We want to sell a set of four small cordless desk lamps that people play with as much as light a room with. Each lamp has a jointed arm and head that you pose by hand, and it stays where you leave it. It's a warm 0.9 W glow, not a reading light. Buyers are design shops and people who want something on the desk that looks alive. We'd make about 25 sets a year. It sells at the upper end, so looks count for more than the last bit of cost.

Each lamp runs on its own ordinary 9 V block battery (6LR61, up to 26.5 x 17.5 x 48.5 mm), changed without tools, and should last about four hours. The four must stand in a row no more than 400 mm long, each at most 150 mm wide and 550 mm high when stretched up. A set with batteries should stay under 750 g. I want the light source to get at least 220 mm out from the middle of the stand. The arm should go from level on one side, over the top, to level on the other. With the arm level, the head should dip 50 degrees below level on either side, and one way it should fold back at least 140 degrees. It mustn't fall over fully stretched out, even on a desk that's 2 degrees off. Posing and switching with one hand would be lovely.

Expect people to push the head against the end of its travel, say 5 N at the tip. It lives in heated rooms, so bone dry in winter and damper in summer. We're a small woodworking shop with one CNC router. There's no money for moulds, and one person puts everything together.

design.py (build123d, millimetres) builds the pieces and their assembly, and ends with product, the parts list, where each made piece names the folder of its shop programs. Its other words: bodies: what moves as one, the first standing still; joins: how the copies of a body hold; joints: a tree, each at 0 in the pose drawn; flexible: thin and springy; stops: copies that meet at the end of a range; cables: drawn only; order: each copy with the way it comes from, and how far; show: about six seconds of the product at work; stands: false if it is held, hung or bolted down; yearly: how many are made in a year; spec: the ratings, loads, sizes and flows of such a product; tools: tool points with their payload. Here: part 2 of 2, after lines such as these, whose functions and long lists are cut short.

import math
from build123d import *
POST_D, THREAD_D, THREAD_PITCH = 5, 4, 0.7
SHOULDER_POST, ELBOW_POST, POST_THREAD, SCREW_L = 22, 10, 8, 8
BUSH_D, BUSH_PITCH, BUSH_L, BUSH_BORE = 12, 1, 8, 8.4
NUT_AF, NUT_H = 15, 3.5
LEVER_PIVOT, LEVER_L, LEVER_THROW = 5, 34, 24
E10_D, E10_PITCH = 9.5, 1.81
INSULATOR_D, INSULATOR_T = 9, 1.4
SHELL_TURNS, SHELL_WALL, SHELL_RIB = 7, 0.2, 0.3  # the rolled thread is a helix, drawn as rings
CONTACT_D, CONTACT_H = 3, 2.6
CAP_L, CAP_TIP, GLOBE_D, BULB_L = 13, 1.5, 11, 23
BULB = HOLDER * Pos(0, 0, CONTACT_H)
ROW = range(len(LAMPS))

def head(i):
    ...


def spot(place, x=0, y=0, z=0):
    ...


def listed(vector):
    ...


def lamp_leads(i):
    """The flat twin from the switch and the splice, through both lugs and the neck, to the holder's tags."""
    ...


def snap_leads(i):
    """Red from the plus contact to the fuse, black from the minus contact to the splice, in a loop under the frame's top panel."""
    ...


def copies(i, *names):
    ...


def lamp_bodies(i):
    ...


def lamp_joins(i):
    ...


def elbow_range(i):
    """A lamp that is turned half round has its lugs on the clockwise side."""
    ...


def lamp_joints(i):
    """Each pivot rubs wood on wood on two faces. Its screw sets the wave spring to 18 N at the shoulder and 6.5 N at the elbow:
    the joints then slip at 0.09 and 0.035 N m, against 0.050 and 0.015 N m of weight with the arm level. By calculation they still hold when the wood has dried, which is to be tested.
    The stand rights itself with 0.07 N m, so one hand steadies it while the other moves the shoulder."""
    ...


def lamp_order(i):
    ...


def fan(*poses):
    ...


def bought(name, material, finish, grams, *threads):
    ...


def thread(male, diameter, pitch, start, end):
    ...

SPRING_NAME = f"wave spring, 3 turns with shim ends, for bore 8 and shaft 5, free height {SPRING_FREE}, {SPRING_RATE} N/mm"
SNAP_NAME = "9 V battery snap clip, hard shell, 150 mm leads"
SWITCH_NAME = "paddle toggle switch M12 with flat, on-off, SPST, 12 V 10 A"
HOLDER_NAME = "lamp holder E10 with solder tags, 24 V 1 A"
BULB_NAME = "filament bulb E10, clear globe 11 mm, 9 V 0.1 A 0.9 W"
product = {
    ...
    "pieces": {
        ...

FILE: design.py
        "Seam tape": {**bought("clear self-adhesive polyester tape 9 mm, 45 long", "PET", "clear", 0.05), "flexible": True},
        "Shoulder post": bought("binding post 5 x 22, M4, slotted head 12, black anodised aluminium", "aluminium 6061-T6", "black paint", 1.4, thread(False, THREAD_D, THREAD_PITCH, -SHOULDER_POST, POST_THREAD - SHOULDER_POST)),
        "Elbow post": bought("binding post 5 x 10, M4, slotted head 12, black anodised aluminium", "aluminium 6061-T6", "black paint", 0.75, thread(False, THREAD_D, THREAD_PITCH, -ELBOW_POST, POST_THREAD - ELBOW_POST)),
        "Pivot screw": bought("binding screw M4 x 8, slotted head 12, black anodised aluminium, nylon patch thread lock", "aluminium 6061-T6", "black paint", 0.7, thread(True, THREAD_D, THREAD_PITCH, 0, -SCREW_L)),
        "Shoulder spring": {**bought(SPRING_NAME, "spring steel", "blackened steel", 0.12), "flexible": True},
        "Elbow spring": {**bought(SPRING_NAME, "spring steel", "blackened steel", 0.12), "flexible": True},
        "Battery": bought("9 V block battery PP3 (6LR61), alkaline, 0.55 Ah", "steel case with cells", "black paint", 46),
        "Battery magnet": bought("block magnet 20 x 10 x 3, neodymium N42, nickel plated", "neodymium", "nickel", 4.5),
        "Battery snap": bought(SNAP_NAME, "ABS", "black plastic", 2),
        "Snap socket": {**bought(SNAP_NAME, "brass C260", "nickel", 0.3), "flexible": True},
        "Snap stud": bought(SNAP_NAME, "brass C260", "nickel", 0.4),
        "Switch body": bought(SWITCH_NAME, "PA6", "black plastic", 9, thread(True, BUSH_D, BUSH_PITCH, 0.5, BUSH_L)),
        "Switch terminal": bought(SWITCH_NAME, "brass C260", "brass", 0.15),
        "Switch lever": bought(SWITCH_NAME, "PA6", "black plastic", 1.7),
        "Switch nut": bought("panel nut M12x1, hexagon 15, black nylon", "PA6", "black plastic", 0.3, thread(False, BUSH_D, BUSH_PITCH, 0, NUT_H)),
        "Fuse": bought("resettable PTC fuse, radial, holds 0.2 A, trips at 0.4 A, 60 V", "epoxy", "#d9a520 plastic", 0.25),
        "Splice sleeve": bought("heat-shrink sleeve 3.2 mm, 6 long", "polyolefin", "black plastic", 0.04),
        "Splice bead": bought("hot-melt glue (EVA resin), strain relief of the snap leads", "resin", "white plastic", 0.38),
        "Notch bead": bought("hot-melt glue (EVA resin), strain relief of the lamp lead", "resin", "white plastic", 0.02),
        "Holder shell": bought(HOLDER_NAME, "brass C260", "nickel", 0.9, thread(False, E10_D, E10_PITCH, CONTACT_H, INSULATOR_T + SHELL_TURNS * E10_PITCH)),
        "Holder contact": bought(HOLDER_NAME, "brass C260", "nickel", 0.2),
        "Holder insulator": bought(HOLDER_NAME, "phenolic laminate", "#a8743c plastic", 0.1),
        "Holder fillet": bought("two-part epoxy resin, fillet under the lamp holder", "resin", "#d8b070 plastic", 0.02),
        "Bulb cap": bought(BULB_NAME, "brass C260", "nickel", 0.8, thread(True, E10_D, E10_PITCH, CAP_TIP, CAP_L)),
        "Bulb glass": bought(BULB_NAME, "glass", "clear", 0.4),
        "Bulb tube": bought("clear polycarbonate test tube with round end, 16 outside, 14 inside, sawn to 25 long", "polycarbonate", "clear", 1.4),
        "Grip ring": {**bought("O-ring 10 x 2, silicone", "silicone", "black plastic", 0.14), "flexible": True},
    },
    # The battery is the only ballast, and only just enough: one lamp stands on a slope of 14 degrees with its arm upright, and of 6 with it level.
    # The arm is raised before the battery is drawn out. The four stands are not joined, and are listed as the one body that stands still
    "bodies": {"stands": [], **{name: members for i in ROW for name, members in lamp_bodies(i).items()}},
    "joins": [join for i in ROW for join in lamp_joins(i)],
    "joints": [joint for i in ROW for joint in lamp_joints(i)],
    "stops": [{"joint": f"elbow {i + 1}", "at": end, "between": copies(i, "Stop pin", "Lug strip")} for i in ROW for end in elbow_range(i)],
    # Each lamp has one rail, 9 V and 0.1 A, from its own battery, and no motor, sensor or board:
    # plus, red snap lead, fuse, switch, one core of the twin, the holder's centre contact, bulb, shell, the other core, splice, black snap lead, minus.
    "cables": [lead for i in ROW for lead in snap_leads(i) + lamp_leads(i)],
    "order": [step for i in ROW for step in lamp_order(i)],
    "show": [
        {"move": {f"switch {i + 1}": LEVER_THROW for i in ROW}, "seconds": 0.5},
        {"light": True, "seconds": 0.5},
        {"move": fan((150, -50), (115, -25), (65, 25), (30, 50)), "seconds": 2},
        {"move": fan((120, 85), (100, 40), (80, -40), (60, -85)), "seconds": 1.5},
        {"move": {f"{joint} {i + 1}": 0 for i in ROW for joint in ("shoulder", "elbow")}, "seconds": 2},
    ],
    "tools": [{"on": f"Bulb glass-{i + 1}", "at": listed(spot(head(i) * BULB, z=BULB_L - GLOBE_D / 2)), "payload_kg": 0} for i in ROW],
    "spec": {
        "grams": 590,
        "volts": 9, "watts": 3.6, "run_hours": 4,  # four separate circuits of 0.9 W, given as one
        "hot": {name: celsius for i in ROW for name, celsius in zip(copies(i, "Bulb glass", "Bulb cap", "Bulb tube"), (90, 75, 55))},
    },
}
